We need a petrol brush cutter with a nylon line head, the long two-handed kind that hangs from a shoulder harness. It's for smallholders and contract crews clearing verges and ditches far from a socket. Plan on 40,000 a year, priced for the middle of the market: it has to feel solid, but nobody pays extra for clever.

What it has to do: at least 1 kW from the engine, and no more than 7.5 kg dry, because people carry it all day. It has to lie in a van, so 2.1 m at most, and I don't want customers putting it together each morning. At least 0.75 litre of fuel. It must run at any tilt, start by hand, and survive wet grass, dust and frost down to -10 °C. The line must stand still at idle. The throttle must stay shut unless a palm is on the grip, and a 100 N squeeze on it while locked mustn't break anything. People lean on these, so allow 200 N in any direction at the middle of either grip. Letting out line and refilling it should need no tools. Replacement heads come with an M10 x 1.5 left-hand stud and ours must take them; the harness ends in a common snap hook of up to 10 mm stock.

We're an ordinary garden-machinery maker: machine shop, presses, welding, heat treatment and an assembly line in house, with the usual foundries, forges, moulders, sheet, wire, rubber and plating firms nearby, and catalogue parts for the rest.

The designer's answer:

## What 1 kW and a spinning line ask for

A 38 mm bore and 30 mm stroke give 34 cc. At 7,500 rpm, with an assumed mean pressure of 2.6 bar, that is 34 cm³ × 125/s × 2.6 bar = 1.1 kW, or 1.4 N·m.

The line uses much of it. Two 2 mm lines reaching 280 mm from the spindle at 5,130 rpm (537 rad/s) take about ρ·d·ω³·R⁴/4 = 1.2 × 0.002 × 537³ × 0.28⁴/4 = 0.57 kW in air drag alone. Without a reduction this would be 0.57 × 1.46³ = 1.8 kW, more than the engine has. So the head is geared down, 13 teeth to 19.

Two more load cases follow. When the head jams, the clutch should slip at about 4.7 N·m, over three times the engine's torque. On a grip, 200 N acts up to 198 mm from where the handlebar's clamp lets go of the bar.

## Carrying it at the hip

The engine sits behind the user and the head in front, with the harness ring 540 mm and the handlebar 745 mm ahead of the cylinder. The spindle is 25° off square to the tube. With the line's circle flat on the ground, the crankshaft's line is then 1,680 × sin 25° = 710 mm above the gears at the engine.

| Choice | Taken | Alternative | Why it loses |
|---|---|---|---|
| Engine | two-stroke, oil in the fuel | four-stroke | adds valve gear and an oil system that must work at any tilt |
| Drive | 8 mm rod and bevel gears | flexible shaft, no gears | the line would need 1.8 kW |
| Rod | 8 mm, whirls at about 10,500 rpm | 7 mm | 9,250 rpm, too close to the 9,000 rpm ignition limit |
| Rod's support | four bushes, 304 mm apart | three, 380 mm apart | whirls at 6,800 rpm, below working speed |
| Tube | aluminium, 26 x 1.5, 1,450 long | steel, same size | 0.86 kg more, which breaks the 7.5 kg limit |
| Transport | one piece | split tube | adds a coupling and a daily job; 2.1 m doesn't require it |

## Engine: the piston is the valve

The piston's skirt opens the inlet and its crown opens the exhaust and two transfer channels, so there is no valve gear. Cylinder and head are one casting. Vanes on the flywheel blow air along the fins. Ribs across the fan's intake windows keep fingers out, at the cost of some airflow.

A diaphragm carburettor and a weighted pickup in the tank feed the engine at any tilt. A phenolic spacer keeps cylinder heat from the carburettor.

## Still at idle, slipping in a jam

Two sintered shoes swing out against a 68 mm drum. Their spring is stretched 6 mm at rest: 18.6 N/mm × 6 = 112 N. I estimate first movement at 3,700 rpm and grip at 4,300, against an idle of 2,900.

The nylon clutch housing is held by four M5 screws through steel hollow dowels. These end 0.2 mm below the ears' faces, so the screws must squeeze the nylon before they land on steel. On the fan cover's bosses that takes about 0.2/13 × 9,500 MPa × 60 mm² = 9 kN, more than the 7 kN of a class 8.8 screw, so creep can still slacken them: the step must shrink.

## Gearbox and head

The wheel lies above the pinion, which turns the head anticlockwise seen from above. Load then tightens a left-hand M10 stud. The head's knob has a left-hand thread too, so the ground's drag tightens it.

Pulling the hub 4.5 mm frees it from a hexagon 3.5 mm deep. Turning it then pays out line.

## Hands

The bars are 19 x 1.5 tube. The left grip's middle lies 176 mm above the bar's clamped length and 91 mm out from the clamp, so 200 N in the worst direction gives 200 × 198 = 39.6 N·m; over a section modulus of 335 mm³ that is 118 MPa, against about 170 for 6063-T6. A fore-and-aft push, which also twists the bar, gives somewhat less.

In the throttle grip, a palm lever blocks the trigger until it is pressed. One spring returns both.

## Pieces, materials and processes at 40,000 a year

| Pieces | Material | Process | What it asks of the shape |
|---|---|---|---|
| Crankcases, cylinder, flywheel, starter cup, clamps, collar | A380 | die cast; seats, bores and threads machined where needed | walls near 3 mm, draft |
| Piston, gear case | A356 | cast round cores, machined | stock in the seats |
| Crank halves, rod | 16MnCr5 | forged, machined, hardened, ground | draft, grinding stock |
| Bevel gears | 16MnCr5 | moulded from powder, hardened, ground | teeth that leave the mould along the axis |
| Drive shaft, spindle | 42CrMo4 | cut from bar | chamfers |
| Shoes, pole shoes, drive flange | sintered steel | pressed | one outline, few levels |
| Drum, harness straps | DC01 | drawn or stamped | generous radii |
| Muffler | 430, with a 304 tail pipe | drawn, welded | flat flanges |
| Heat shield | 5052 | stamped, bent twice | relief beside the flange |
| Tube, bars | 6063-T6 | sawn, drilled; bars bent soft, then aged | bend radius of two diameters |
| Housings, top cover, grip shells, levers, head | PA6-GF30 | injection moulded | even walls, draft |
| Guard | HDPE | injection moulded | 3 mm walls, thin ribs |
| Tank | HDPE | blow moulded | round corners, parting through the neck |
| Air box | PP | injection moulded | draft, snap catches |
| Intake spacer | phenolic | moulded | thick walls |
| Gaskets, rubber parts, foam | card, NBR, foam | cut or moulded | simple outlines |

At this volume the moulds and dies pay for themselves, and most plastic pieces need no machining.

Bearings, seals, piston rings, plug, ignition module, carburettor, clutch shoulder screws, stop switch, cables and fasteners are bought.

## Building it

1. Press the crankshaft together round the rod, and press its bearings on. Warm both crankcase halves alike to 120 °C and close them over the bearings in one go. One half warmed alone would no longer line up with the dowels.
2. Add piston, cylinder, starter cup, flywheel, clutch and ignition. Trap the tank on rubber pads with the starter housing.
3. Add heat shield, muffler, intake, plug and top cover.
4. Fit the drum in its housing and screw that on. Press the bushes into the tube, push the hip sleeve on, set the tube in the housing, slide in the shaft and fit the clamp.
5. Slide on harness clamp and cable clip, then fit gearbox, handlebar, guard and head.

## Checked against the brief

| Target | Verdict |
|---|---|
| At least 1 kW | to be tested; estimate 1.1 kW |
| Up to 7.5 kg dry | met, 6.7 kg |
| Up to 2.1 m, no daily assembly | met, 1.87 m in one piece |
| At least 0.75 litre | met, about 0.89 litre |
| Any tilt, hand start, wet, dust, -10 °C | to be tested |
| Line still at idle | to be tested; estimated margin 800 rpm |
| Throttle locked, 100 N squeeze | blocked by the palm lever; strength to be tested |
| 200 N at a grip | bars hold a single push at 118 MPa, their fatigue is to be worked out; the grips, the tube, the nylon clutch housing and the clamps' hold to be tested |
| Line without tools | letting out: met; refilling: to be tested, as the knob's locking nut drags; a plain one must replace it if a hand can't turn it |
| M10 x 1.5 left-hand heads | met, the spindle is tapped so, 12.5 mm deep |
| Snap hook, 10 mm stock | met, the ring is 48 mm across inside |
| Mid-market price | not costed; to be done before tooling |

Weak spots I accept or still have to settle before release:

- **Cutting circle.** The knife sits on the guard's skirt, so the line is trimmed to about 560 mm across. That is a wide swath, but it takes half the power. A knife at 210 mm radius would cut the drag to about 0.18 kW.
- **Grips.** Their centres are only about 230 mm apart, which gives little leverage for sweeping. The bars must reach further out, and the spacing be checked against ISO 11806-1.
- **Tank.** The far front corner may thin to about 0.4 mm. The parison should be thickened there and first shots cut up.
- **Clamped seats.** The harness straps and the guard's seat are pulled closed over small gaps, which strains them. How much, and how far the guard's HDPE creeps, must be worked out.
- **Cylinder head.** It may reach about 255 °C with the ribbed air windows; to be measured. A380 keeps under half its strength there, so windows, fan or fins must grow if it does.
- **Flywheel magnet.** It is glued in, which adds handwork.
- **Two-stroke exhaust.** Emission approval has to be checked for each market. A plain two-stroke usually exceeds the EU's and USA's 50 g/kWh of HC and NOx; the catalyst or stratified scavenging that it needs isn't in the model yet.

design.py (build123d, millimetres) builds the pieces and their assembly, and ends with product, the parts list, where each made piece names the folder of its shop programs. Part 1 of 4:

FILE: design.py
"""Petrol brush cutter: 34 cc two-stroke engine, centrifugal clutch, straight shaft, bevel gearbox and line head."""
import math
from bisect import bisect
from functools import cache
from itertools import accumulate

from build123d import *


AXIS_Z = 207  # height of the shaft above the floor
WALL, CAST = 2.5, 3  # walls of mouldings and of die castings
SEAT_FIT, SEAT_GRIP, PRESS = 0.01, 0.03, 0.05  # interference on journals (k5), of the needle bearings' sleeves, and of the crank pin

# Crank drive; sizes along the crankshaft count from the cylinder's axis
BORE, THROW, ROD_L = 38, 15, 58  # 34 cc
PLATING = 0.03  # the bore is honed oversize, and plated to size
BARE_BORE = BORE + 2 * PLATING
CROWN, SKIRT = 18, 16  # above and below the piston pin
PISTON_D, LAND_D = BORE - 0.06, BORE - 0.24  # the skirt, and the ring lands, which grow 0.09 more than the bore when hot
RING_Z, RING_H, RING_ROOT = (9.5, 13), 1.5, 34.4
RING_GAPS, RING_PEG_D, RING_PEG_L, RING_PEG_R = (-51, -129), 1.5, 4, 18.3  # pegs keep the rings' ends out of the ports
PISTON_PIN_D, PISTON_PIN_L, PIN_CLIP_Z = 10, 32, 16.2
BIG_END, SMALL_END, ROD_W = 16, 14, 10  # seats of the needle bearings
CRANK_PIN_D, CRANK_PIN_END, CRANK_PIN_BORE = 12, 10, 5
WEB_D, WEB_IN, WEB_OUT, THROW_R = 52, 5.3, 14, 9.4
JOURNAL, MAIN_Z, MAIN_D, MAIN_W = 12, 15, 32, 10  # ball bearings 6201
MAIN_SEAT, END_PLAY = MAIN_D - 2 * SEAT_FIT, 0.1  # N7
SEAL_D, SEAL_Z, SEAL_W = 22, 25.5, 7
HUB_Z, NUT_Z, NOSE_Z, KEY_Z, KEY_W, KEY_FLOOR = 38, 57, 66.5, 45, 3, 3.2
TAPER, TAPER_R, TAPER_END, HUB_R = 1 / 5, 5.8, 53, 11  # the taper carries the torque, and the key only sets the timing

# Crankcase
CHAMBER_R, DECK, GASKET = 29, 36, 0.5
PLATE_Z, FAN_Z, FAN_R, STARTER_Z = 33, 64, 78, 60
CASE_SCREWS = [(s * x, y) for x, y in ((33, 12), (22, -27)) for s in (1, -1)]
DOWELS, DOWEL_D, DOWEL_L = [(27.5, 21.5), (-27.5, 21.5)], 4, 10  # ISO 2338, m6
DOWEL_GRIP, DOWEL_PLAY, DOWEL_ZONE = 0.02, 0.02, 0.02  # the dowels are pressed into the front half and slide into the rear one; the holes' position tolerance
DOWEL_SEAT, DOWEL_FLOOR = GASKET / 2 + 5.5, GASKET / 2 + 7  # the holes are blind and shut the dowels in: the ends of the reamed and the drilled part
HOUSING_SCREWS = [(x, y) for x in (42, -42) for y in (32, -32)]
HOLLOW_DOWEL_D, HOLLOW_DOWEL_L, EAR_SQUEEZE = 8, 18, 0.2  # they centre the clutch housing, and limit how far the screws squeeze the nylon
GRILLE = (91, 103, 115, 163.5, 174.5)  # ribs across the fan's air passages, in degrees to each side of the top
SHIELD_SCREW = (-69, -22)  # holds the heat shield's foot to the fan housing
FAN_SCREWS = [(s * x, y) for x, y in ((70, 19), (51, -52)) for s in (1, -1)]
COVER_SCREWS = [(46, 56), (-46, 56)]
COIL_SCREWS, COIL_Z, COIL_T, AIR_GAP = [(24, 57), (-24, 57)], 51, 7, 0.35  # the gap is set with a gauge, in the play of the screws
TANK_PEGS, PEG_D, PAD_D, PAD_T, PAD_GAP = [(32, -68), (-32, -68)], 6, 18, 9, 8

# Cylinder
FOOT_X, FOOT_Y, FOOT_T = 24, 20, 6
FEET = [(x, y) for x in (FOOT_X, -FOOT_X) for y in (FOOT_Y, -FOOT_Y)]
BASE_Z, BORE_TOP, TRANSFER_TOP, FIN_X, FIN_Y, FIN_Z, FIN_PITCH, FINS = DECK + GASKET, 92, 66.5, 32, 44, 62, 7, 7
PORT_Y, INLET_Z, EXHAUST_Z = 46, 52, 65
STUDS = [(15.5, 0), (-15.5, 0)]  # the 31 mm bolt spacing of diaphragm carburettors
PULSE = (0, -10.5)  # the passage through which the crankcase works the carburettor's fuel pump
PLUG_TILT = 25
PLUG = Location((0, 0, 98), (PLUG_TILT, 0, 0)) * Pos(0, 0, 12)  # seat of the M14 x 1.25 spark plug

# Flywheel and clutch
FLYWHEEL_D, RIM_Z, VANES, MAGNET, MAGNET_Y = 88, (49, 61), 12, (10, 5, 10), 37.5
ADVANCE = 30  # the magnet passes the ignition module so far before top dead centre
SHOE_PIVOT, SHOE_Z, SHOE_T, SHOE_SWING, SHOE_HOOK = 23, 65, 9.8, 3, 23  # SHOE_HOOK: where the spring's hook bears
CLUTCH_SPRING_D, CLUTCH_SPRING_Z, SHOE_EYE_T, SHOE_EYE_R = 11, 72.5, 3, 1.3
DRUM_D, DRUM_T, DRUM_Z, DRUM_FLOOR = 68, 1.5, 65.5, 82
DRUM_WINDOWS, DRUM_WINDOW_D = 3, 14  # pliers reach the bearings' circlip through them
DRUM_BEARING_Z, DRUM_BEARING_D, DRUM_BEARING_W, DRUM_HUB_END, DRUM_SPIGOT = 100, 28, 8, 120, 14  # ball bearings 6001
DRUM_SEAT, DRUM_GROOVE, SLEEVE_START = DRUM_BEARING_D - 0.08, 29.4, 96.5  # the groove is for DIN 472 28 x 1.2

# Clutch housing, from the cylinder's axis forward
FAN_COVER_Z, FAN_COVER_TOP, FAN_MOUTH, EAR_T = 73, 46, 81, 4
HOLLOW_DOWEL_Z = FAN_COVER_Z + EAR_T - EAR_SQUEEZE - HOLLOW_DOWEL_L
EAR_WASHER_D, EAR_WASHER_T = 15, 2  # DIN 7349 M5
SKIRT_END, CONE_END, NOSE_END, SPIGOT_END, SPIGOT_D, SPIGOT_DRAFT = 100, 160, 200, 238, 33, 0.6
SLEEVE_RIBS, SLEEVE_RIB_T, SLEEVE_RIB_R, SLEEVE_RIB_Z = (45, 135), 1.2, 0.7, 120  # in degrees; they end short of the bearings' seat
TUBE_CLAMP_X, TUBE_CLAMP_W, LUG_T, SPLIT = 220, 28, 8, 0.6  # SPLIT: half the gap that a clamp's screws can take up
SADDLE_PEG = 5  # a saddle's peg keys it to the tube

# Starter, from the cylinder's axis rearward
PULLEY_Z, PULLEY_W, PULLEY_R, ROPE_R, POST_D, POST_END = 79, 12, 36, 18, 10, 72
STARTER_BACK, PAWL_PIVOT, PAWL_PEG, PAWL_IN, PAWL_OUT, PAWL_PIN, CLIP_WIRE = 101, 12.5, 17.5, -16, 45, 5.5, 0.8
ROPE_ANGLE, ROPE_OFFSET, TOWER_L, ROPE_EYELET_D, ROPE_EYELET_RIM = 145, 25, 115, 9, 1
ROPE_LINE = Rot(0, 0, ROPE_ANGLE) * Pos(TOWER_L, ROPE_OFFSET, PULLEY_Z + PULLEY_W / 2)

# Cover, muffler, intake and tank
COVER_FRONT, COVER_REAR, COVER_RIM, COVER_REST, FACET = -42, 58, 44, 42.1, 32  # FACET: above the plug's seat
PLUG_OVAL, PLUG_OVAL_Y = (26, 50), -13
MUFFLER, MUFFLER_DEPTH, MUFFLER_DROP, SHEET = (50, 88), 23, 20, 1
SHROUD_X, SHROUD_TOP = 31, 112  # baffle gasket and heat shield lead the cooling air along the fins
SPACER_L, CARB_L, THROAT = 25.5, 34, 13
CARB_Y = PORT_Y + SHEET + SPACER_L + GASKET
THROTTLE_Z, CHOKE_Z, THROTTLE_ARM, THROTTLE_OPEN = 7, 27, 7, 70  # along the carburettor
AIR_BOX, AIR_CENTRE, AIR_FLOOR, AIR_RIM, AIR_TOP, FILTER_T = (74, 102), (12, 6), 4.5, 34.5, 45.5, 12
TANK_Z, TANK_PARTING, TANK_WALL = (-29, 58), 36, 2
NECK_D, NECK_L, CAP_PITCH, VENT_D = 30, 54, 4, 5
FILLER = Plane((-141, -50, TANK_PARTING), x_dir=(0, 0, 1), z_dir=(-math.cos(math.radians(45)), math.sin(math.radians(45)), 0)).location
GROMMET_AT, GROMMET_D = (-100, -30, TANK_PARTING - 14), 16

# Shaft, from the cylinder's axis forward
TUBE_D, TUBE_WALL, TUBE_START, APEX = 26, 1.5, 188, 1680
SHAFT_D, SQUARE, SQUARE_L, SHAFT_POINT = 8, 6, 16, 1.5
BUSHES, BUSH_D, BUSH_L = 4, 12, 12
SLEEVE_X, SLEEVE_L, SLEEVE_D, LOOM_DROP = 248, 210, 44, 18
CABLE_CLIP_X, CABLE_CLIP_W, CABLE_CLIP_TURN = 625, 16, 115
HARNESS_X, STRAP_T, STRAP_SCREW, STRAP_EYE, HARNESS_RING_R, HARNESS_WIRE = 540, 2, 24, 42, 26, 4.2

# Handlebar
BAR_X, BAR_Z, BAR_D, BAR_R, BAR_TILT = 745, 30, 19, 40, 22
BLOCK, LINER_D, CAP_H, CAP_SEAT, BASE_H = (46, 54), 30, 14, 8, 19
CAP_SCREWS, BASE_SCREWS = [(x, y) for x in (14.5, -14.5) for y in (15, -15)], [(0, 21), (0, -21)]
BAR_IN_GRIP, GRIP_BOLT, GRIP_SEAT = 84, 7.5, 12.5
RIGHT_BAR, LEFT_BAR = (70, 77, 102, BAR_IN_GRIP), (118, 90, 116, 114)  # reach to the corner, bend angle, rise to the grip, length in it
# Grips, in rows: along the bar, rear, front, half width, fullness
THROTTLE_GRIP = ((0, -27, 18, 17, 3.5), (10, -27, 18, 17, 3.5), (22, -23, 15, 15, 3), (56, -21.5, 16, 15.5, 3), (88, -21.5, 17, 16, 3),
                 (102, -25, 23, 17, 3.5), (118, -31, 39, 18, 4), (132, -33, 45, 18, 4.5), (146, -33, 45, 18, 4.5))
LEFT_GRIP = ((0, -24, 17, 17, 2.2), (7, -24, 17, 17, 2.2), (16, -15.5, 15, 14.5, 2), (60, -16, 16, 15, 2), (100, -15, 15.5, 14.5, 2), (114, -18, 21, 17, 2.2), (120, -19, 22, 17.5, 2.2))
GRIP_SCREWS = [(132, -25.5), (134, 37)]
TRIGGER_PIVOT, TRIGGER_SWING, LOCK_PIVOT, LOCK_SWING, LEVER_T = (120, 22), 22, (24, -15), 4, 6
TRIGGER_SPRING_X, TRIGGER_SPRING_Y, TRIGGER_SPRING_D, CABLE_EYE = 97, (-16.5, 13), 10, (113, -3)
SWITCH_Y, LOOM_EXIT, SHEATH_STOP, LEVER_PINS = 17, -17, (88, -8.5, 8), (28, 18)

# Gearbox; heights count from the apex of the bevel gears, along the spindle
HEAD_TILT = 25
MODULE, PINION_TEETH, WHEEL_TEETH, FACE_W, BACKLASH = 1.25, 13, 19, 5.5, 0.2
NECK = Rot(0, 90 - HEAD_TILT, 0)  # z along the shaft, -x up
PINION_BEARING_Z, PINION_BEARING_D, PINION_BEARING_W, PINION_SPACER, PINION_END = 19, 24, 6, 6, 40  # ball bearings 6901
BACK_RING_T = 1.5  # it sets the standing circlip behind the turning one, whose lugs would strike it
TUBE_SEAT, NECK_END, NECK_R, NECK_LUG, NECK_LUG_H, NECK_LUG_Z, LOCATOR_Z, LOCATOR_H = 42, 72, 17, 19.5, 8.2, 64, 51, 21
SPINDLE_SEAT, SPINDLE_END, WHEEL_BORE, WHEEL_HUB_Z, CROSS_PIN_Z = -25, -50, 8, 3.5, 7
TOP_JOURNAL, TOP_FIT, TOP_BEARING_Z, TOP_BEARING_D, TOP_BEARING_W = 7, 0.005, 17, 19, 6  # ball bearing 607
SPINDLE_TOP = TOP_BEARING_Z + TOP_BEARING_W
CASE_BOTTOM, COLLAR_SCREWS = SPINDLE_SEAT - MAIN_W, [(22, 0), (-11, 19), (-11, -19)]
SPINDLE_D, SPINDLE_FLATS, FLANGE_Z = 17, 14, -43
LOCK_HOLE = (-22.5, 0)  # a 4 mm pin through case and collar holds the flange while the head is unscrewed

# Line head
HEAD_R, HEAD_TOP, HEAD_LIP, HEAD_FLOOR, LINE_Z, LINE_D = 57, SPINDLE_END, -63, -80.5, -68.5, 2
ARBOR_HEX, HEX_TOP, HEX_END, INDEX_HEX, INDEX_Z, HUB_PULL, KNOB_Z = 14, HEAD_TOP - WALL, -61.5, 19, -62, 4.5, -84
HEAD_TURN = -36
SPOOL_TOP, SPOOL_R, SPOOL_CORE, EYELET_D = -56, 49.3, 18.5, 7

# Guard
GUARD_X, GUARD_R, GUARD_EAVE, GUARD_HEM, GUARD_SLOPE, GUARD_FLARE, GUARD_LIP, SADDLE_W = 112, 293, -18, -88, 11, 6, 6, 18
KNIFE_ANGLE, KNIFE_T, KNIFE_W, KNIFE_Z = -35, 1.5, 44, -60


CUT, KEEP = Mode.SUBTRACT, Mode.INTERSECT
UP = (Align.CENTER, Align.CENTER, Align.MIN)
K_FACTOR = 0.4
PITCH = {2: 0.4, 4: 0.7, 5: 0.8, 6: 1, 8: 1.25, 10: 1.5, 14: 1.25}


def polar(r, degrees):
    return r * math.cos(math.radians(degrees)), r * math.sin(math.radians(degrees))


def outline(*points):
    """A face through (x, y) or (x, y, corner radius)."""
    area = sum(a[0] * b[1] - a[1] * b[0] for a, b in zip(points, points[1:] + points[:1]))
    with BuildSketch() as sketch:
        Polygon(*[p[:2] for p in points[::1 if area > 0 else -1]], align=None)
        for x, y, r in (p for p in points if len(p) == 3):
            fillet(sketch.vertices().sort_by_distance((x, y, 0))[0], r)
    return sketch.face()


def both_sides(*half):
    """The outline of which this is the half at +x."""
    return outline(*half, *[(-p[0], *p[1:]) for p in half[::-1] if p[0]])


def rectangle(w, h, r):
    return [(x * w / 2, y * h / 2, r) for x, y in ((1, 1), (-1, 1), (-1, -1), (1, -1))]


def oblong(w, h, r=0, at=(0, 0)):
    with BuildSketch() as sketch:
        with Locations(at):
            SlotOverall(max(w, h), 2 * r, rotation=90 * (h > w)) if 2 * r == min(w, h) else RectangleRounded(w, h, r) if r else Rectangle(w, h)
    return sketch.face()


def turned(*profile, angle=360):
    """The profile (r, z) or (r, z, corner radius), revolved about Z."""
    return Solid.revolve(Plane.XZ * outline(*profile), angle, Axis.Z)


def ring(outer, inner, z0, z1):
    return turned((inner / 2, z0), (outer / 2, z0), (outer / 2, z1), (inner / 2, z1))


def slab(face, z0, z1, draft=1):
    """The face at z0, extruded to z1; it narrows by the draft on its way."""
    rise = (0, 0, abs(z1 - z0))
    solid = Solid.extrude_taper(face, rise, draft) if draft else Solid.extrude(face, rise)
    return Pos(0, 0, z0) * (solid if z1 > z0 else solid.mirror(Plane.XY))


def posts(places, d, z0, z1, draft=1):
    """Round bosses or holes, d across at z1 and wider by the draft at z0."""
    post = turned((0, z0), (d / 2 + abs(z1 - z0) * math.tan(math.radians(draft)), z0), (d / 2, z1), (0, z1))
    return [Pos(x, y) * post for x, y in places]


def ribs(points, t, z0, z1):
    """A drafted wall from point to point, t thick at z0."""
    spans = [(Vector(a), Vector(b) - Vector(a)) for a, b in zip(points, points[1:])]
    return [Plane(start, run, (0, 0, 1)) * slab(oblong(run.length + t, t, t / 2, (run.length / 2, 0)), z0, z1) for start, run in spans]


def hole(at, along, d, depth, **more):
    return {"at": list(at), "along": list(along), "d": d, "depth": depth, **more}


def tap(at, along, m, depth):
    return hole(at, along, round(m - PITCH[m], 1), depth + 3 * PITCH[m], tap=m, tap_depth=depth, pitch=PITCH[m])


def with_holes(blank, holes):
    with BuildPart() as part:
        add(blank)
        add(drilled(holes), mode=CUT)
    return part.part


def drilled(holes):
    """What drills, taps and reamers take out."""
    out = []
    for h in holes:
        r, deep = h.get("ream", h["d"]) / 2, h["depth"]
        mouth = [(h["tap"] / 2, 0), (h["tap"] / 2, h["tap_depth"]), (r, h["tap_depth"])] if "tap" in h else [(r, 0)]
        out.append(Plane(h["at"], z_dir=h["along"]) * turned((0, 0), *mouth, (r, deep - h.get("point", 0.6) * r), (0, deep)))
    return out


def lofted(*sections):
    """A solid through rounded rectangles (z, width, height, corner radius)."""
    return Solid.make_loft([(Pos(0, 0, z) * oblong(w, h, r)).outer_wire() for z, w, h, r in sections], ruled=True)


def tray(w, h, r, rim, floor, edge, draft=1):
    """A rounded block, drafted from the rim, with a radius round its floor."""
    block = slab(oblong(w, h, r), rim, floor, draft)
    return block.fillet(edge, block.edges().group_by(Axis.Z)[-1 if floor > rim else 0])


def hexagon(flats):
    with BuildSketch() as sketch:
        RegularPolygon(flats / 2, 6, major_radius=False)
    return sketch.face()


def bent(section, moves):
    """Stock swept along FEED, BEND and TURN moves; it starts along +z and bends toward +x."""
    place, parts = Location(), []
    for word, *size in moves:
        if word == "FEED":
            parts.append(place * slab(section, 0, size[0], 0))
            place *= Pos(0, 0, size[0])
        elif word == "BEND":
            parts.append(place * Solid.revolve(section, size[0], Axis((size[1], 0, 0), (0, 1, 0))))
            place *= Pos(size[1], 0, 0) * Rot(0, size[0], 0) * Pos(-size[1], 0, 0)
        else:
            place *= Rot(0, 0, size[0])
    return parts


def disc(outer, inner=0):
    return Face(Wire.make_circle(outer / 2), [Wire.make_circle(inner / 2)] if inner else [])


def allowance(angle, radius, t):
    return math.radians(abs(angle)) * (radius + K_FACTOR * t)


def folded(flat, t, bends):
    """A flat blank, bent along y at each (x, angle, inside radius)."""
    band = lambda a, b: (flat & oblong(b - a, 500, at=((a + b) / 2, 0))).face()
    place, start, parts = Location(), -500, []
    for x, angle, r in bends:
        half, centre = allowance(angle, r, t) / 2, t + r if angle > 0 else -r
        zone = band(x - half, x + half).bounding_box()
        edge = Plane.YZ.offset(x - half) * oblong(zone.size.Y, t, at=(zone.center().Y, t / 2))
        parts += [place * slab(band(start, x - half), 0, t, 0), place * Solid.revolve(edge, abs(angle), Axis((x - half, 0, centre), (0, -angle, 0)))]
        place, start = place * Pos(x - half, 0, centre) * Rot(0, -angle, 0) * Pos(-x - half, 0, -centre), x + half
    return parts + [place * slab(band(start, 500), 0, t, 0)]


def punch(spec):
    """A round hole (x, y, d), a slot (x, y, w, h), or a list of corners."""
    if isinstance(spec, list):
        return outline(*spec)
    x, y, *size = spec
    return Pos(x, y) * (disc(*size) if len(size) == 1 else oblong(*size, min(size) / 2))


def pierced(face, holes):
    return face.cut(*map(punch, holes)).face() if holes else face


def cut_sheet(face, holes, t):
    with BuildPart() as sheet:
        extrude(pierced(face, holes), t, dir=(0, 0, 1))
    return sheet.part


def tube(outer, inner, length):
    with BuildPart() as part:
        Cylinder(outer / 2, length, align=UP)
        Hole(inner / 2)
    return part.part


# ---- Crankcase. A half is built from its joint face outward, with y up.

DECK_MOUTH = [(20.5, -1), (20, 9, 6), (9, 25, 4)]  # the piston's skirt and the charge pass here
DECK_TAPS = [tap((x, DECK, FOOT_X), (0, -1, 0), 5, 15) for x in (FOOT_Y, -FOOT_Y)]
DOWEL_PILOT = hole((0, 0, 0), (0, 0, 1), DOWEL_D - 0.2, DOWEL_FLOOR, point=0.36)
FRONT_DOWEL_HOLE, REAR_DOWEL_HOLE = DOWEL_D - DOWEL_GRIP, DOWEL_D + DOWEL_PLAY  # reamed H7
FRONT_CASE_HOLES = (DECK_TAPS + [hole((*p, 0), (0, 0, 1), 5.5, MAIN_Z + 6) for p in CASE_SCREWS] + [tap((*p, COIL_Z), (0, 0, -1), 5, 20) for p in COIL_SCREWS]
                    + [tap((*p, FAN_Z), (0, 0, -1), 5, 15) for p in FAN_SCREWS + COVER_SCREWS] + [tap((*p, HOLLOW_DOWEL_Z), (0, 0, -1), 5, 14) | {"depth": 22} for p in HOUSING_SCREWS]
                    + [tap((*SHIELD_SCREW, PLATE_Z), (0, 0, 1), 5, 20)])
REAR_CASE_HOLES = DECK_TAPS + [tap((*p, 0), (0, 0, 1), 5, 20) for p in CASE_SCREWS] + [tap((*p, STARTER_Z), (0, 0, -1), 5, 15) for p in HOUSING_SCREWS]


def tub_outline(inset=0):
    return both_sides((30 - inset / 2, DECK + 0.9 - inset, 4), (44 - inset, 21 - inset / 3, 10 - inset), (42 - inset, -16, 20), (26 - 0.6 * inset, -39 + inset, 13 - inset))


def fan_outline(inset=0, top=COVER_SCREWS[0][1] + 7):
    with BuildSketch() as sketch:
        Circle(FAN_R - inset)
        add(oblong(200, 200, at=(0, top - 100)), mode=KEEP)
    return sketch.face()


def crankcase_middle(plate):
    """What both halves share: crank chamber, deck, bearing boss, and the plate that carries the rest."""
    floor, drafted = MAIN_Z + CAST, Rot(-1.5, 0, 0) * Plane.XZ.location
    with BuildPart() as case:
        add([slab(plate, PLATE_Z, PLATE_Z + CAST), slab(tub_outline(), PLATE_Z, MAIN_Z)])
        add(slab(tub_outline(CAST + 0.5), PLATE_Z + CAST, floor, 1.5), mode=CUT)
        add(posts([(0, 0)], 2 * CHAMBER_R + 7, MAIN_Z, 0) + posts(CASE_SCREWS, 10, MAIN_Z, 0) + posts(DOWELS, 8, MAIN_Z, 0))
        add(slab(both_sides((26, DECK + 0.58, 1), (26, 19)), MAIN_Z, 0))
        add(posts([(0, 0)], MAIN_D + 6, floor, MAIN_Z + MAIN_W + 2.5, 2) + posts([(0, 0)], SEAL_D + 7, floor, PLATE_Z + 2, 2))
        add(drafted * slab(outline((-18, floor - 1), (18, floor - 1), (10.5, 27.5, 5), (-10.5, 27.5, 5)), -14, -DECK + 1, 0))
        add([drafted * slab(outline((x - 4.5, floor - 1), (x + 4.5, floor - 1), (x + 4, 29.2, 3.8), (x - 4, 29.2, 3.8)), -19, -DECK + 1, 0) for x in (FOOT_Y, -FOOT_Y)])
        add(posts([(0, 0)], 2 * CHAMBER_R - 1, 0, MAIN_Z, 2), mode=CUT)
        add(drafted * slab(both_sides(*DECK_MOUTH), -20, -DECK - 3, 0), mode=CUT)
        add(posts(DOWELS, 3, floor, DOWEL_FLOOR + CAST, 3), mode=CUT)  # cored from behind, to one wall from the dowels' holes
    return case.part

def machined_case(casting, dowel_hole, holes):
    seat = MAIN_Z + MAIN_W + END_PLAY
    with BuildPart() as case:
        add(casting)
        add(turned((0, 0), (MAIN_SEAT / 2, 0), (MAIN_SEAT / 2, seat), (SEAL_D / 2, seat), (SEAL_D / 2, SEAL_Z + SEAL_W), (8, SEAL_Z + SEAL_W), (8, HUB_Z), (0, HUB_Z)), mode=CUT)
        add([slab(oblong(70, 4, at=(0, DECK + 2)), 0, PLATE_Z, 0), slab(disc(99), 0, GASKET / 2, 0), *drilled(holes)], mode=CUT)
        with Locations(DOWELS):
            add(drilled([DOWEL_PILOT]), mode=CUT)
            Cylinder(dowel_hole / 2, DOWEL_SEAT, align=UP, mode=CUT)
    return case.part


SCROLL = [COVER_SCREWS[1], HOUSING_SCREWS[2], (-54, 0), (-45, -34), (-24, -60), (-28, -70)]  # the fan's volute opens the way that it turns


def air_windows():
    """The fan draws its air through these, from beside and below the crank chamber."""
    side = [(33.5, 5.5), (33.5, -7), (28.5, -19), (44, -30), (48, 5.5)]
    return [outline(*side), outline(*[(-x, y) for x, y in side]), both_sides((6, -33.5), (14.5, -31), (19, -46))]


def air_passages():
    return [slab(window, PLATE_Z, MAIN_Z - 1, -2) for window in air_windows()]


def air_grille():
    """Ribs across the passages keep fingers from the vanes: no slot is over 6 wide."""
    bar = slab(both_sides((1, 29), (2.3, 50)), PLATE_Z, MAIN_Z - 1)
    return Compound([Rot(0, 0, s * a) * bar for a in GRILLE for s in (1, -1)]) & Compound(air_passages()) & slab(tub_outline(), PLATE_Z, MAIN_Z)


@cache
def front_crankcase_casting():
    floor = PLATE_Z + CAST
    with BuildPart() as case:
        add(slab(fan_outline(), PLATE_Z, FAN_Z))  # fan housing, open toward the cover
        add([slab(fan_outline(CAST + 0.5, 70), FAN_Z, PLATE_Z, 1.5)], mode=CUT)
        add(posts(COVER_SCREWS + FAN_SCREWS, 9, floor, FAN_Z) + posts(HOUSING_SCREWS, HOLLOW_DOWEL_D + 4, floor, FAN_Z) + posts([*COIL_SCREWS, SHIELD_SCREW], 9, floor, COIL_Z))
        add(ribs(SCROLL, 3.4, floor, FAN_Z))
        add([Rot(0, 0, a) * slab(oblong(5, 3.4, 1, (FAN_R, 0)), PLATE_Z, FAN_Z - 2) for a in (-4, 14, 166, 184)])
        add(crankcase_middle(fan_outline()))
        add([slab(window, PLATE_Z, floor, 2) for window in air_windows()])  # the plate reaches in over the vanes
        add([*air_passages(), *posts(HOUSING_SCREWS, 6, PLATE_Z, PLATE_Z + 7.5, 3)], mode=CUT)
        add(air_grille())
        add(posts(HOUSING_SCREWS, HOLLOW_DOWEL_D - 1, FAN_Z, HOLLOW_DOWEL_Z + 0.5, 2) + posts(HOUSING_SCREWS, 3.2, FAN_Z, HOLLOW_DOWEL_Z - 14), mode=CUT)  # cored for dowel and tap
        add(posts(TANK_PEGS, PAD_D + 1, PLATE_Z, floor - 0.2) + posts(TANK_PEGS, PEG_D - 0.2, PLATE_Z, PLATE_Z - PAD_GAP + 2))
    return case.part


def make_front_crankcase():
    return machined_case(front_crankcase_casting(), FRONT_DOWEL_HOLE, FRONT_CASE_HOLES) - posts(HOUSING_SCREWS, HOLLOW_DOWEL_D, HOLLOW_DOWEL_Z, FAN_Z, 0)


def starter_seat(inset=0):
    return both_sides((28 - inset / 5, 42.5 - inset, 6), (46.5 - inset, 35.5 - 0.7 * inset, 4.5 - inset), (46.5 - inset, 0.7 * inset - 35.5, 4.5 - inset), (28 - inset / 5, inset - 42.5, 6))


@cache
def rear_crankcase_casting():
    with BuildPart() as case:
        add(slab(starter_seat(), PLATE_Z, STARTER_Z))
        add(slab(starter_seat(CAST), STARTER_Z, PLATE_Z), mode=CUT)
        add(Compound(posts(HOUSING_SCREWS, 9, PLATE_Z + CAST, STARTER_Z)) & slab(starter_seat(1), PLATE_Z, STARTER_Z))
        add(crankcase_middle(starter_seat()))
    return case.part


def make_rear_crankcase():
    return machined_case(rear_crankcase_casting(), REAR_DOWEL_HOLE, REAR_CASE_HOLES)


GASKET_OUT = [(26, DECK), (26, 28.5, 1), (32.5, 26, 4), (39.5, 14, 5), (38.5, 7, 4), (33.5, -10, 20), (26.5, -32.5, 5)]
GASKET_IN = [(20.5, DECK), (20.5, 20), (28.5, 11.5, 26), (28.5, -28.5, 28)]
CASE_GASKET = [*GASKET_OUT, *[(-x, *more) for x, *more in GASKET_OUT[::-1] + GASKET_IN], *GASKET_IN[::-1]]
CASE_GASKET_HOLES = [(*p, 5.5) for p in CASE_SCREWS] + [(*p, DOWEL_D + 0.3) for p in DOWELS]


def make_crankcase_gasket():
    return cut_sheet(outline(*CASE_GASKET), CASE_GASKET_HOLES, GASKET)


# ---- Cylinder, piston, rod and crank

PORTS = ((Plane.XZ * Pos(0, INLET_Z), (15, 10)), (Plane.XZ * Rot(0, 180, 0) * Pos(0, EXHAUST_Z), (18, 9)))  # inlet, exhaust
CYLINDER_HOLES = ([hole((*p, 110), (0, 0, -1), 9, 110 - BASE_Z - FOOT_T - 3) for p in FEET] + [hole((*p, BASE_Z + FOOT_T + 0.1), (0, 0, -1), 5.5, 10) for p in FEET]
                  + [tap((x, s * PORT_Y, z), (0, -s, 0), 5, 16) for x, _ in STUDS for s, z in ((-1, INLET_Z), (1, EXHAUST_Z))]
                  + [tap(PLUG.position, -Plane(PLUG).z_dir, 14, 13.5)])


def transfer_channels():
    """Their walls aim the charge at the inlet side, 37 and 24 degrees off the crankshaft's line, and their roofs 15 degrees upward: it loops over the head to the exhaust."""
    plan, roof = both_sides((13, -13), (25.2, -7.5, 3), (25.2, 11, 2), (13, 1.8)), TRANSFER_TOP - (30 - BORE / 2) * math.tan(math.radians(15))
    return slab(plan, BASE_Z - 1, TRANSFER_TOP + 1) & turned((0, BASE_Z - 2), (30, BASE_Z - 2), (30, roof), (BORE / 2 - 1.5, TRANSFER_TOP + 0.4), (0, TRANSFER_TOP + 0.4))


def cylinder_core():
    """The bore as it is cast, with a lead-in for the rings, the combustion chamber, the transfer channels, and the notch that leads to the pulse passage."""
    r = BORE / 2
    channels = [transfer_channels(), slab(oblong(5, 8, 1.5, (0, 2 - r)), BASE_Z - 1, INLET_Z + PULSE[1] + 2.2)]
    return turned((0, BASE_Z - 1), (r + 1.4, BASE_Z - 1), (r - 0.35, BASE_Z + 3), (r - 0.9, BORE_TOP - 0.3), (14, BORE_TOP - 0.3), (12, 99.5, 6), (0, 101)) + channels


@cache
def cylinder_casting():
    r = BORE / 2
    with BuildPart() as cylinder:
        add(turned((0, BASE_Z), (r + 4, BASE_Z), (r + 4, BORE_TOP + 1), (r - 6, 104), (0, 104)))
        for way in (1, -1):  # the foot and each fin taper from the parting plane
            add(Plane.XZ * slab(oblong(2 * FIN_X, FOOT_T + 0.8, at=(0, BASE_Z + FOOT_T / 2 - 0.23)), 0, way * 26, 0.6))
            for k in range(FINS):
                add(Plane.XZ * slab(oblong(2 * FIN_X, 2.8, at=(0, FIN_Z + k * FIN_PITCH)), 0, way * FIN_Y, 0.9))
            add(Plane.XZ * slab(oblong(57.5, 30, 2, (0, FIN_Z - 8)), 0, way * 14, 2))  # over the transfer channels
        for place, (w, h) in PORTS:
            add([place * s for s in [slab(oblong(w + 7, h + 9, h / 2 + 2), 10, PORT_Y), slab(oblong(32, 8), 10, PORT_Y), *posts(STUDS, 8.5, 10, PORT_Y), slab(oblong(w + 5, 11, at=(0, 5.5)), 10, FIN_Y - 0.5)]])
        add(PORTS[0][0] * slab(oblong(9, 12, 4, (0, PULSE[1] + 1.7)), 10, PORT_Y))
        add(posts([(0, -5)], 22, 100, 118, 3)[0] - PLUG * slab(disc(40), 0, 20, 0))
        add(PLUG * slab(disc(21), 0, 20, 0), mode=CUT)  # the plug's seat
        add([cylinder_core(), PORTS[0][0] * posts([PULSE], 2.4, PORT_Y, BORE / 2)[0]], mode=CUT)
        for place, (w, h) in PORTS:
            add(place * slab(oblong(w + 1, h + 1, h / 2 - 1), PORT_Y, 14), mode=CUT)
    return cylinder.part


def make_cylinder():
    with BuildPart() as cylinder:
        add(cylinder_casting())
        add([slab(oblong(70, 70), BASE_Z - 1, BASE_Z, 0), *posts([(0, 0)], BARE_BORE, BASE_Z, BORE_TOP, 0), *drilled(CYLINDER_HOLES)], mode=CUT)
    return cylinder.part


BASE_GASKET = rectangle(62, 53, 5)
BASE_GASKET_HOLES = [[(s * x, s * y, r) for s in (1, -1) for x, y, r in ((25, 10.5, 3), (18.5, 10.5, 1), (12, 20.5, 14), (-12, 20.5, 14), (-18.5, 10.5, 1), (-25, 10.5, 3))], *[(*p, 5.5) for p in FEET]]


def make_base_gasket():
    return cut_sheet(outline(*BASE_GASKET), BASE_GASKET_HOLES, GASKET)


def piston_room():
    with BuildPart() as room:
        add(turned((0, -SKIRT), (16.6, -SKIRT), (16.2, 3), (13, 8), (12.8, CROWN - 4, 3), (0, CROWN - 4)))
        boss = outline((-8.4, CROWN), (-7.7, -7.7, 7), (7.7, -7.7, 7), (8.4, CROWN))  # pin bosses, tied to the crown
        add([Rot(0, 0, a) * Rot(0, -1, 0) * Plane.YZ.location * slab(boss, 9.6, 20, 0) for a in (0, 180)], mode=CUT)
    return room.part


PISTON_HOLES = [hole((-BORE / 2, 0, 0), (1, 0, 0), PISTON_PIN_D - 0.2, BORE + 5, ream=PISTON_PIN_D),
                *[hole((*polar(PISTON_D / 2, a), z + RING_H / 2 + 0.03), (*polar(-1, a), 0), RING_PEG_D, PISTON_D / 2 - RING_PEG_R + RING_PEG_L + 0.3, point=0) for z, a in zip(RING_Z, RING_GAPS)]]


PISTON_HEAD = [(LAND_D / 2, CROWN), (LAND_D / 2, RING_Z[0] - 1), (PISTON_D / 2, 0)]


def make_piston():
    with BuildPart() as piston:
        add(turned((0, CROWN), *PISTON_HEAD, (PISTON_D / 2, -SKIRT), (0, -SKIRT)))
        add([piston_room(), *drilled(PISTON_HOLES), *[ring(BORE, RING_ROOT, z, z + RING_H + 0.05) for z in RING_Z]], mode=CUT)
        add([Rot(0, a, 0) * ring(10.4, 1, PIN_CLIP_Z - 0.1, PIN_CLIP_Z + 1) for a in (90, -90)], mode=CUT)  # grooves for DIN 472 10 x 1
    return piston.part


def piston_pin_profile(stock=0):
    r, z = PISTON_PIN_D / 2 - 0.005 + stock, PISTON_PIN_L / 2
    return [(r - 0.4, z), (r, z - 0.4), (r, -z)]


def make_piston_pin():
    with BuildPart() as pin:
        add(turned((3, PISTON_PIN_L / 2), *piston_pin_profile(), (3, -PISTON_PIN_L / 2)))
    return pin.part


def crank_pin_profile(stock=0):
    end = (CRANK_PIN_END + PRESS) / 2 + stock
    return [(end - 0.4, WEB_OUT), (end, WEB_OUT - 1), (end, WEB_IN), (CRANK_PIN_D / 2 - 0.005 + stock, WEB_IN)]


def make_crank_pin():
    half = [(CRANK_PIN_BORE / 2, WEB_OUT), *crank_pin_profile()]
    with BuildPart() as pin:
        add(turned(*half, *[(r, -z) for r, z in half[::-1]]))
    return pin.part


def rod_forging(stock=0):
    with BuildPart() as rod:
        add(slab(both_sides((6, 6), (4.5, ROD_L - 6)), 0, 2.6, 7))
        for y, d in ((0, BIG_END + 8), (ROD_L, SMALL_END + 7)):
            add(slab(Pos(0, y) * disc(d), 0, ROD_W / 2 + stock, 7))
        mirror(about=Plane.XY)
    return rod.part


def make_connecting_rod():
    with BuildPart() as rod:
        add(rod_forging())
        for y, d in ((0, BIG_END), (ROD_L, SMALL_END)):
            with Locations((0, y)):
                Cylinder((d - SEAT_GRIP) / 2, ROD_W, mode=CUT)
    return rod.part


CRANK_HOLES = [hole((0, THROW, WEB_IN), (0, 0, 1), CRANK_PIN_END - 0.2, 14, ream=CRANK_PIN_END)]
WEB_MID = (WEB_IN + WEB_OUT) / 2


def web_flanks():
    """The web as forged: the throw round the pin, and opposite it the counterweight, which balances a third of the piston."""
    plan = both_sides((30, -30), (30, 0), (THROW_R, 0, 4), (THROW_R, THROW + THROW_R, THROW_R - 0.6))
    return slab(plan, WEB_MID, WEB_OUT + 1, 5) + slab(plan, WEB_MID, WEB_IN - 1, 5)


def on_taper(z):
    return TAPER_R - (z - HUB_Z) * TAPER / 2, z


def crank_profile(stock=0):
    """(r, z) from the threaded nose to the web."""
    journal = (JOURNAL + SEAT_FIT) / 2 + stock
    return [(3.2, NOSE_Z), (4, NOSE_Z - 0.8), (4, TAPER_END), on_taper(TAPER_END), (journal, HUB_Z - 2 * (journal - TAPER_R) / TAPER),
            (journal, MAIN_Z), (8.5, MAIN_Z), (8.5, WEB_OUT), (WEB_D / 2, WEB_OUT)]


def make_crank_half():
    with BuildPart() as crank:
        add(turned((0, NOSE_Z), *crank_profile(), (WEB_D / 2, WEB_IN), (0, WEB_IN)))
        add([ring(WEB_D + 2, 1, WEB_IN, WEB_OUT) - web_flanks(), *drilled(CRANK_HOLES)], mode=CUT)
        with BuildSketch(Plane.ZX.offset(KEY_FLOOR)):  # keyway for DIN 6885 A 3 x 3 x 10
            with Locations((KEY_Z, 0)):
                SlotOverall(10, KEY_W)
        extrude(amount=3, mode=CUT)
    return crank.part


# ---- Flywheel, clutch and their housings

KEYWAY_TOP, HUB_BORE = KEY_FLOOR + 3.2, [on_taper(HUB_Z), on_taper(TAPER_END + 1), (on_taper(TAPER_END + 1)[0], NUT_Z)]
FLYWHEEL_HOLES = [tap((x, 0, SHOE_Z), (0, 0, -1), 6, 18) for x in (SHOE_PIVOT, -SHOE_PIVOT)]


def hub_core():
    return turned((0, HUB_Z), (TAPER_R - 0.6, HUB_Z), (3.6, NUT_Z), (0, NUT_Z))


def keyed_bore():
    return turned((0, HUB_Z), *HUB_BORE, (0, NUT_Z)) + slab(oblong(KEY_W, KEYWAY_TOP, at=(0, KEYWAY_TOP / 2)), HUB_Z, NUT_Z, 0)


POLES = [Rot(0, 0, ADVANCE + a) for a in (0, 180)]  # the magnet's pocket, and that of the block which balances it
POLE_IN, POLE_OUT, POLE_HEEL = MAGNET_Y - MAGNET[1] / 2, MAGNET_Y + MAGNET[1] / 2, 16.6


def fan_eye():
    """Four windows in the web, through which the vanes also draw air over the clutch."""
    with BuildSketch() as sketch:
        add(disc(51, 25))
        add([oblong(60, 16), oblong(6, 60)], mode=CUT)
        fillet(sketch.vertices(), 2)
    return [slab(face, NUT_Z - 5, NUT_Z, 2) for face in sketch.faces()]


@cache
def flywheel_casting():
    r, web, (back, front), pivots = FLYWHEEL_D / 2, NUT_Z - 4.5, RIM_Z, [(SHOE_PIVOT, 0), (-SHOE_PIVOT, 0)]
    seat = (oblong(42, 20, 2, (0, POLE_IN + 7)) & disc(FLYWHEEL_D)).face()
    dovetail = both_sides((POLE_HEEL + 0.4, POLE_IN - 0.2), (12.5, 42.6), (MAGNET[0] / 2 - 0.2, r + 0.2), (MAGNET[0] / 2 - 0.2, POLE_OUT + 0.2))
    with BuildPart() as wheel:
        add(turned((0, HUB_Z), (HUB_R, HUB_Z), (HUB_R + 0.5, web), (r - 3.5, web), (r - 3.3, back), (r + 1.5, back), (r + 1.8, NUT_Z), (r + 1.6, front), (r - 3.3, front), (r - 3.5, NUT_Z), (0, NUT_Z)))
        with PolarLocations(0, VANES, start_angle=15):
            add(slab(oblong(18, 2.6, 1, (34.5, 0)), web, HUB_Z + 1, 1.5))
        add(posts(pivots, 11, NUT_Z, SHOE_Z, 2) + posts(pivots, 9, web, web - 3, 2))
        add([turn * slab(seat, NUT_Z, z, 2) for turn in POLES for z in RIM_Z])
        add([turn * slab(dovetail, front, front - MAGNET[2]) for turn in POLES], mode=CUT)
        add([hub_core(), *fan_eye(), *posts(pivots, 4, SHOE_Z, NUT_Z - 3, 2)], mode=CUT)
    return wheel.part


def make_pole_shoe():
    """It leads the magnet's flux to the rim; its slanted side lies behind the dovetail."""
    x, rise = MAGNET[0] / 2, 10
    return cut_sheet((outline((x, POLE_IN), (POLE_HEEL, POLE_IN, 0.8), (POLE_HEEL - rise * math.tan(math.radians(30)), POLE_IN + rise), (x, POLE_IN + rise)) & disc(FLYWHEEL_D)).face(), [], MAGNET[2])


def make_balance_block():
    return cut_sheet(oblong(*MAGNET[:2]), [], MAGNET[2])


def make_flywheel():
    with BuildPart() as wheel:
        add(flywheel_casting())
        add([ring(FLYWHEEL_D + 6, FLYWHEEL_D, *RIM_Z), keyed_bore(), *drilled(FLYWHEEL_HOLES)], mode=CUT)
    return wheel.part


def make_clutch_shoe():
    """Drawn at rest, where its tip lies on the other shoe's eye; swung out, its face is concentric with the drum.
    It trails its pivot, so that it slips at about three times the engine's torque."""
    eye, middle = oblong(12, 8, at=(0, SHOE_HOOK - 0.7)), CLUTCH_SPRING_Z - SHOE_Z - 0.1
    with BuildPart() as shoe:
        with BuildSketch() as plan:
            with Locations((0, -SHOE_PIVOT * math.sin(math.radians(SHOE_SWING)))):
                Circle(DRUM_D / 2)
            Circle(27, mode=CUT)
            add(outline((0, 0), polar(27, 4), polar(31, 4), polar(36, 38), (0, 60), polar(36, 142), polar(31, 166)), mode=KEEP)  # heel and tip are relieved
            with Locations((SHOE_PIVOT, 0)):
                Circle(8)
                Circle(4.05, mode=CUT)
            with Locations((0, SHOE_HOOK + 3)):  # eye for the spring's hook
                SlotOverall(10, 2 * SHOE_EYE_R + 4, rotation=90)
            with Locations((0, SHOE_HOOK + SHOE_EYE_R)):
                Circle(SHOE_EYE_R, mode=CUT)
            with Locations((-SHOE_PIVOT - 1, 12)):
                RectangleRounded(8, 10, 1.5)
            with Locations((-SHOE_PIVOT, 0)):
                Circle(8.02, mode=CUT)
            fillet(plan.vertices().sort_by_distance((SHOE_PIVOT + 3, 7.5, 0))[0], 1.5)
        extrude(amount=SHOE_T)
        add([slab(eye, middle - SHOE_EYE_T / 2, 0, 0), slab(eye, middle + SHOE_EYE_T / 2, SHOE_T, 0)], mode=CUT)
        mirror(about=Plane.YZ, mode=Mode.REPLACE)
    return shoe.part


def drum_form(t):
    """The drum's inside, grown by t."""
    return turned((0, DRUM_Z), (DRUM_D / 2 + t, DRUM_Z), (DRUM_D / 2 + t, DRUM_FLOOR + t, 4 + t), (0, DRUM_FLOOR + t))


DRUM_HOLES = [(0, 0, DRUM_SPIGOT), *[(*polar(18.5, 90 + 360 * k / DRUM_WINDOWS), DRUM_WINDOW_D) for k in range(DRUM_WINDOWS)]]


def make_clutch_drum():
    with BuildPart() as drum:
        add(drum_form(DRUM_T))
        add([drum_form(0), *[slab(punch(h), DRUM_Z, DRUM_FLOOR + 5, 0) for h in DRUM_HOLES]], mode=CUT)
    return drum.part


DRUM_CLIP_Z = DRUM_BEARING_Z + 2 * DRUM_BEARING_W
DRUM_HUB = [(5.5, DRUM_HUB_END), ((JOURNAL + SEAT_FIT) / 2, DRUM_HUB_END - 1), ((JOURNAL + SEAT_FIT) / 2, DRUM_BEARING_Z), (8, DRUM_BEARING_Z), (8, DRUM_FLOOR + 6),
            (10, DRUM_FLOOR + 4), (10, DRUM_FLOOR + DRUM_T), (DRUM_SPIGOT / 2 - 0.03, DRUM_FLOOR + DRUM_T), (DRUM_SPIGOT / 2 - 0.03, DRUM_FLOOR - 1)]
DRUM_HUB_HOLE = hole((0, 0, DRUM_FLOOR - 1), (0, 0, 1), 9, 21)


def make_drum_hub():
    with BuildPart() as hub:
        add(turned((0, DRUM_HUB_END), *DRUM_HUB, (0, DRUM_FLOOR - 1)))
        add([ring(14, 11.5, DRUM_CLIP_Z, DRUM_CLIP_Z + 1.1), *drilled([DRUM_HUB_HOLE])], mode=CUT)  # groove for DIN 471 12 x 1
        add(slab(oblong(SQUARE + 0.1, SQUARE + 0.1), DRUM_FLOOR, DRUM_HUB_END, 0), mode=CUT)
    return hub.part

def make_fan_cover():
    with BuildPart() as cover:
        add(slab(fan_outline(0.5, FAN_COVER_TOP), FAN_Z, FAN_COVER_Z, 2))
        fillet(cover.edges().group_by(Axis.Z)[-1], 1.5)
        add(slab(fan_outline(0.5 + WALL, FAN_COVER_TOP - WALL), FAN_Z, FAN_COVER_Z - WALL, 2), mode=CUT)
        add(posts(FAN_SCREWS, 8.6, FAN_COVER_Z - 2, FAN_Z) + posts(HOUSING_SCREWS, HOLLOW_DOWEL_D + 4, FAN_COVER_Z - 2, FAN_Z))
        add(posts([(0, 0)], FAN_MOUTH + 4, FAN_COVER_Z - 2, RIM_Z[1] + 0.8))  # reaches to the flywheel's rim, and parts the fan's intake from its outflow
        add(posts(FAN_SCREWS, 5.5, FAN_Z, FAN_COVER_Z) + posts(HOUSING_SCREWS, HOLLOW_DOWEL_D + 0.3, FAN_Z, FAN_COVER_Z) + posts([(0, 0)], FAN_MOUTH, FAN_COVER_Z, RIM_Z[1]), mode=CUT)
    return cover.part


def housing_vents():
    """Slots that let the cooling air in: four on top, three on each side, and four below."""
    top = [Rot(0, 0, 180) * Plane.XZ.location * slab(oblong(3.6, 32, 1.8, (x, 124)), 60, 25, 0.8) for x in (-13.5, -4.5, 4.5, 13.5)]
    side = [Plane.YZ.location * slab(oblong(3.6, 26, 1.8, (y, 124)), 68, 30, 0.8) for y in (-9, 0, 9)]
    return top, side, *([Rot(0, 0, 180) * s for s in slots] for slots in (side, top))


def drum_sleeve():
    return Rot(0, 0, SLEEVE_RIBS[0]) * posts([(0, 0)], DRUM_BEARING_D + 5.6, NOSE_END - 1, SLEEVE_START, 0.55)[0]


def ribbed(hollow):
    """Four ribs between the vents tie the sleeve to the cone, and keep the drum centred on the shoes under the engine's weight."""
    with BuildPart() as core:
        add(hollow - drum_sleeve())
        add([Rot(0, 0, a) * slab(oblong(120, SLEEVE_RIB_T), SLEEVE_RIB_Z, NOSE_END, -0.55) for a in SLEEVE_RIBS], mode=CUT)
        fillet([e for e in core.edges(Select.NEW) if abs((e @ 0 - e @ 1).Z) > 1], SLEEVE_RIB_R)
    return core.part


@cache
def clutch_housing_moulding():
    seat, w, recess = FAN_COVER_Z + EAR_T, 2 * WALL, EAR_WASHER_D / 2 + 1.6
    corners = lambda r, z: Compound([slab(oblong(14 + 2 * r, 14 + 2 * r, r, (x + math.copysign(7, x), y + math.copysign(7, y))), 140, z) for x, y in HOUSING_SCREWS])
    with BuildPart() as housing:
        add([tray(108, 90, 14, FAN_COVER_Z, SKIRT_END, 2, 2), lofted((SKIRT_END, 97, 80, 16), (CONE_END, 63, 63, 30.5))])
        add(turned((0, CONE_END), (30.6, CONE_END), (30.2, 166), (29.4, 166), (29, 172), (28.2, 172), (27, 194), (26, 194), (25.8, NOSE_END, 2), (0, NOSE_END)))
        add(posts([(0, 0)], SPIGOT_D - 2 * (SPIGOT_END - TUBE_CLAMP_X) * math.tan(math.radians(SPIGOT_DRAFT)), NOSE_END, SPIGOT_END, SPIGOT_DRAFT))
        add([slab(oblong(108 - w, 90 - w, 11.5), FAN_COVER_Z, SKIRT_END - WALL, 2), ribbed(lofted((SKIRT_END - WALL, 93, 75.5, 13.5), (CONE_END - 1, 58, 58, 28)))], mode=CUT)
        add(ribbed(posts([(0, 0)], 47, CONE_END - 1, NOSE_END - WALL, 5)[0]), mode=CUT)
        add(corners(recess + WALL, FAN_COVER_Z) & (slab(oblong(106, 88, 13), FAN_COVER_Z, SKIRT_END - 1, 2) + lofted((SKIRT_END - 1, 95, 78, 15), (CONE_END, 61, 61, 29.5))))
        add([corners(recess, seat) & slab(oblong(102, 84, 11), 140, seat, 0.6), *posts(HOUSING_SCREWS, HOLLOW_DOWEL_D - 0.5, seat, FAN_COVER_Z)], mode=CUT)  # recesses for the screws
        add(drum_sleeve())  # sleeve for the bearings and the tube
        add(turned((0, SLEEVE_START), (DRUM_BEARING_D / 2 - 0.2, SLEEVE_START), (DRUM_BEARING_D / 2 - 0.45, DRUM_CLIP_Z - 0.3), (13, DRUM_CLIP_Z - 0.3), (12, TUBE_START + 0.3),
                   (TUBE_D / 2 - 0.7, TUBE_START + 0.3), (TUBE_D / 2 - 0.15, SPIGOT_END), (0, SPIGOT_END)), mode=CUT)
        add(slab(oblong(50, 3), SPIGOT_END, NOSE_END + 3, 0.8), mode=CUT)  # the slit that the clamp closes
        add(sum(housing_vents(), []), mode=CUT)
    return housing.part


EAR_BORE = HOLLOW_DOWEL_D + 0.05  # reamed in the set-up that bores the bearings' seat
SPIGOT_HOLES = [hole((0, SPIGOT_D / 2, TUBE_CLAMP_X), (0, -1, 0), SADDLE_PEG + 0.3, SPIGOT_D + 3)]


def make_clutch_housing():
    with BuildPart() as housing:
        add(clutch_housing_moulding())
        add(posts([(0, 0)], DRUM_SEAT, SLEEVE_START, DRUM_CLIP_Z, 0) + posts([(0, 0)], TUBE_D, TUBE_START, SPIGOT_END, 0), mode=CUT)
        add([ring(DRUM_GROOVE, 1, DRUM_BEARING_Z - 1.3, DRUM_BEARING_Z), *posts(HOUSING_SCREWS, EAR_BORE, FAN_COVER_Z, FAN_COVER_Z + EAR_T, 0), *drilled(SPIGOT_HOLES)], mode=CUT)
    return housing.part


def lug_span(bore):
    return bore / 2 + 7.5


def saddle_trough(bore, draft=0):
    return Plane.YZ * posts([(0, 0)], bore - 100 * math.tan(math.radians(draft)), 50, -50, draft)[0]


def saddle_lugs(bore):
    return [(0, lug_span(bore)), (0, -lug_span(bore))]


def saddle(bore, width, draft=0):
    """Half a tube clamp: a band along x, with a lug on each side and a peg that enters the tube."""
    with BuildPart() as half:
        add(Plane.YZ * slab(disc(bore + 8.5), -width, width, 0))
        add(slab(oblong(width, 99), SPLIT, 40, 1.5), mode=KEEP)
        add(slab(oblong(11.5, 2 * lug_span(bore) + 11.5, 4), SPLIT, SPLIT + LUG_T, 2))
        add([saddle_trough(bore, draft), *posts(saddle_lugs(bore), 5.5, SPLIT, SPLIT + LUG_T, 2)], mode=CUT)
        add(posts([(0, 0)], SADDLE_PEG - 0.2, bore / 2 + 1, TUBE_D / 2 - TUBE_WALL - 0.5, 2))
    return half.part


def make_tube_clamp_half():
    return saddle(SPIGOT_D, TUBE_CLAMP_W, SPIGOT_DRAFT)


# ---- Starter, built along the crankshaft

def ratchet_outline():
    """The cup's inside: four ramps, each ending in a face that a pawl drives."""
    with BuildSketch() as sketch:
        Circle(22)
        with PolarLocations(0, 4):
            add(outline(polar(20, -40), polar(25.6, -40), polar(25.6, -22), polar(21.5, 10)))
    return sketch.face()


@cache
def starter_cup_casting():
    with BuildPart() as cup:
        add(turned((0, HUB_Z), (HUB_R, HUB_Z), (HUB_R + 0.4, NUT_Z - 3.5, 1), (28, NUT_Z - 3.5, 1), (28.5, PULLEY_Z - 3.5), (28.5, PULLEY_Z - 1), (0, PULLEY_Z - 1)))
        add([slab(ratchet_outline(), PULLEY_Z - 1, NUT_Z), hub_core()], mode=CUT)
    return cup.part


def make_starter_cup():
    with BuildPart() as cup:
        add(starter_cup_casting())
        add(keyed_bore(), mode=CUT)
    return cup.part


PULLEY_BACK, PAWL_Z = PULLEY_Z + PULLEY_W, POST_END + 2 * CLIP_WIRE + 0.5
PAWL_PIVOTS = [(PAWL_PIVOT, 0), (-PAWL_PIVOT, 0)]  # two pawls, whose thrusts on the post cancel
SPRING_Z, SPRING_W, SPRING_T = PULLEY_BACK + 4, 6, 0.4
PULLEY_HOLES = [hole((0, -ROPE_R - 3, PULLEY_Z + PULLEY_W / 2), (0, 1, 0), 3.5, 8)]  # the rope is knotted behind it


def starter_pulley_moulding():
    back = STARTER_BACK - WALL - 0.2
    with BuildPart() as pulley:
        add(turned((0, PAWL_Z), (7.5, PAWL_Z), (7.6, PULLEY_Z), (PULLEY_R, PULLEY_Z), (PULLEY_R, PULLEY_Z + 1.8), (ROPE_R, PULLEY_Z + 2.2), (ROPE_R, PULLEY_BACK - 2.2),
                   (PULLEY_R, PULLEY_BACK - 1.8), (PULLEY_R, PULLEY_BACK), (14.7, PULLEY_BACK), (14.5, PULLEY_Z + WALL), (8.2, PULLEY_Z + WALL), (8, back), (0, back)))
        add(posts(PAWL_PIVOTS, 9.5, PULLEY_Z + 1, PULLEY_BACK - 1))
        add(posts([(0, 0)], POST_D + 0.3, back, PAWL_Z, 0.55) + posts(PAWL_PIVOTS, PAWL_PIN + 0.3, PULLEY_Z, PULLEY_BACK, 0.5), mode=CUT)
        add(slab(oblong(6, 1.4, at=(-7, SPRING_HOOK_R + 0.45)), back, PULLEY_BACK + 0.7, 0.3), mode=CUT)  # takes the spring's inner hook
    return pulley.part


def make_starter_pulley():
    return with_holes(starter_pulley_moulding(), PULLEY_HOLES)


def make_starter_pawl():
    with BuildPart() as pawl:
        add(slab(outline((9.3, 3.1, 2), (PAWL_PEG + 2, 3.1, 2), (PAWL_PEG + 2, -2, 1.5), (14.5, -4.5, 2), (13.5, -15, 0.5), (9.5, -14.5, 0.5), (7.62, 0, 3)), PULLEY_Z - 0.2, PAWL_Z))
        add(posts(PAWL_PIVOTS[:1], PAWL_PIN - 0.1, PULLEY_Z - 0.2, PULLEY_BACK - 3, 0.5) + posts([(PAWL_PEG, 0)], 3, PAWL_Z, POST_END - 0.5))
    return pawl.part


# A drag clip grips the post, for which its ring is wound CLIP_PRELOAD tighter; its legs hold back a pawl's peg
CLIP_R, CLIP_NECK_R, CLIP_GAP, CLIP_PRELOAD = (POST_D + CLIP_WIRE) / 2 - 0.02, 2.4, 3.4, 4
CLIP_ANGLE = math.degrees(math.acos(((CLIP_GAP + CLIP_WIRE) / 2 + CLIP_NECK_R) / (CLIP_R + CLIP_NECK_R)))
CLIP_LEG = PAWL_PEG + 3 - polar(CLIP_R + CLIP_NECK_R, CLIP_ANGLE)[1]
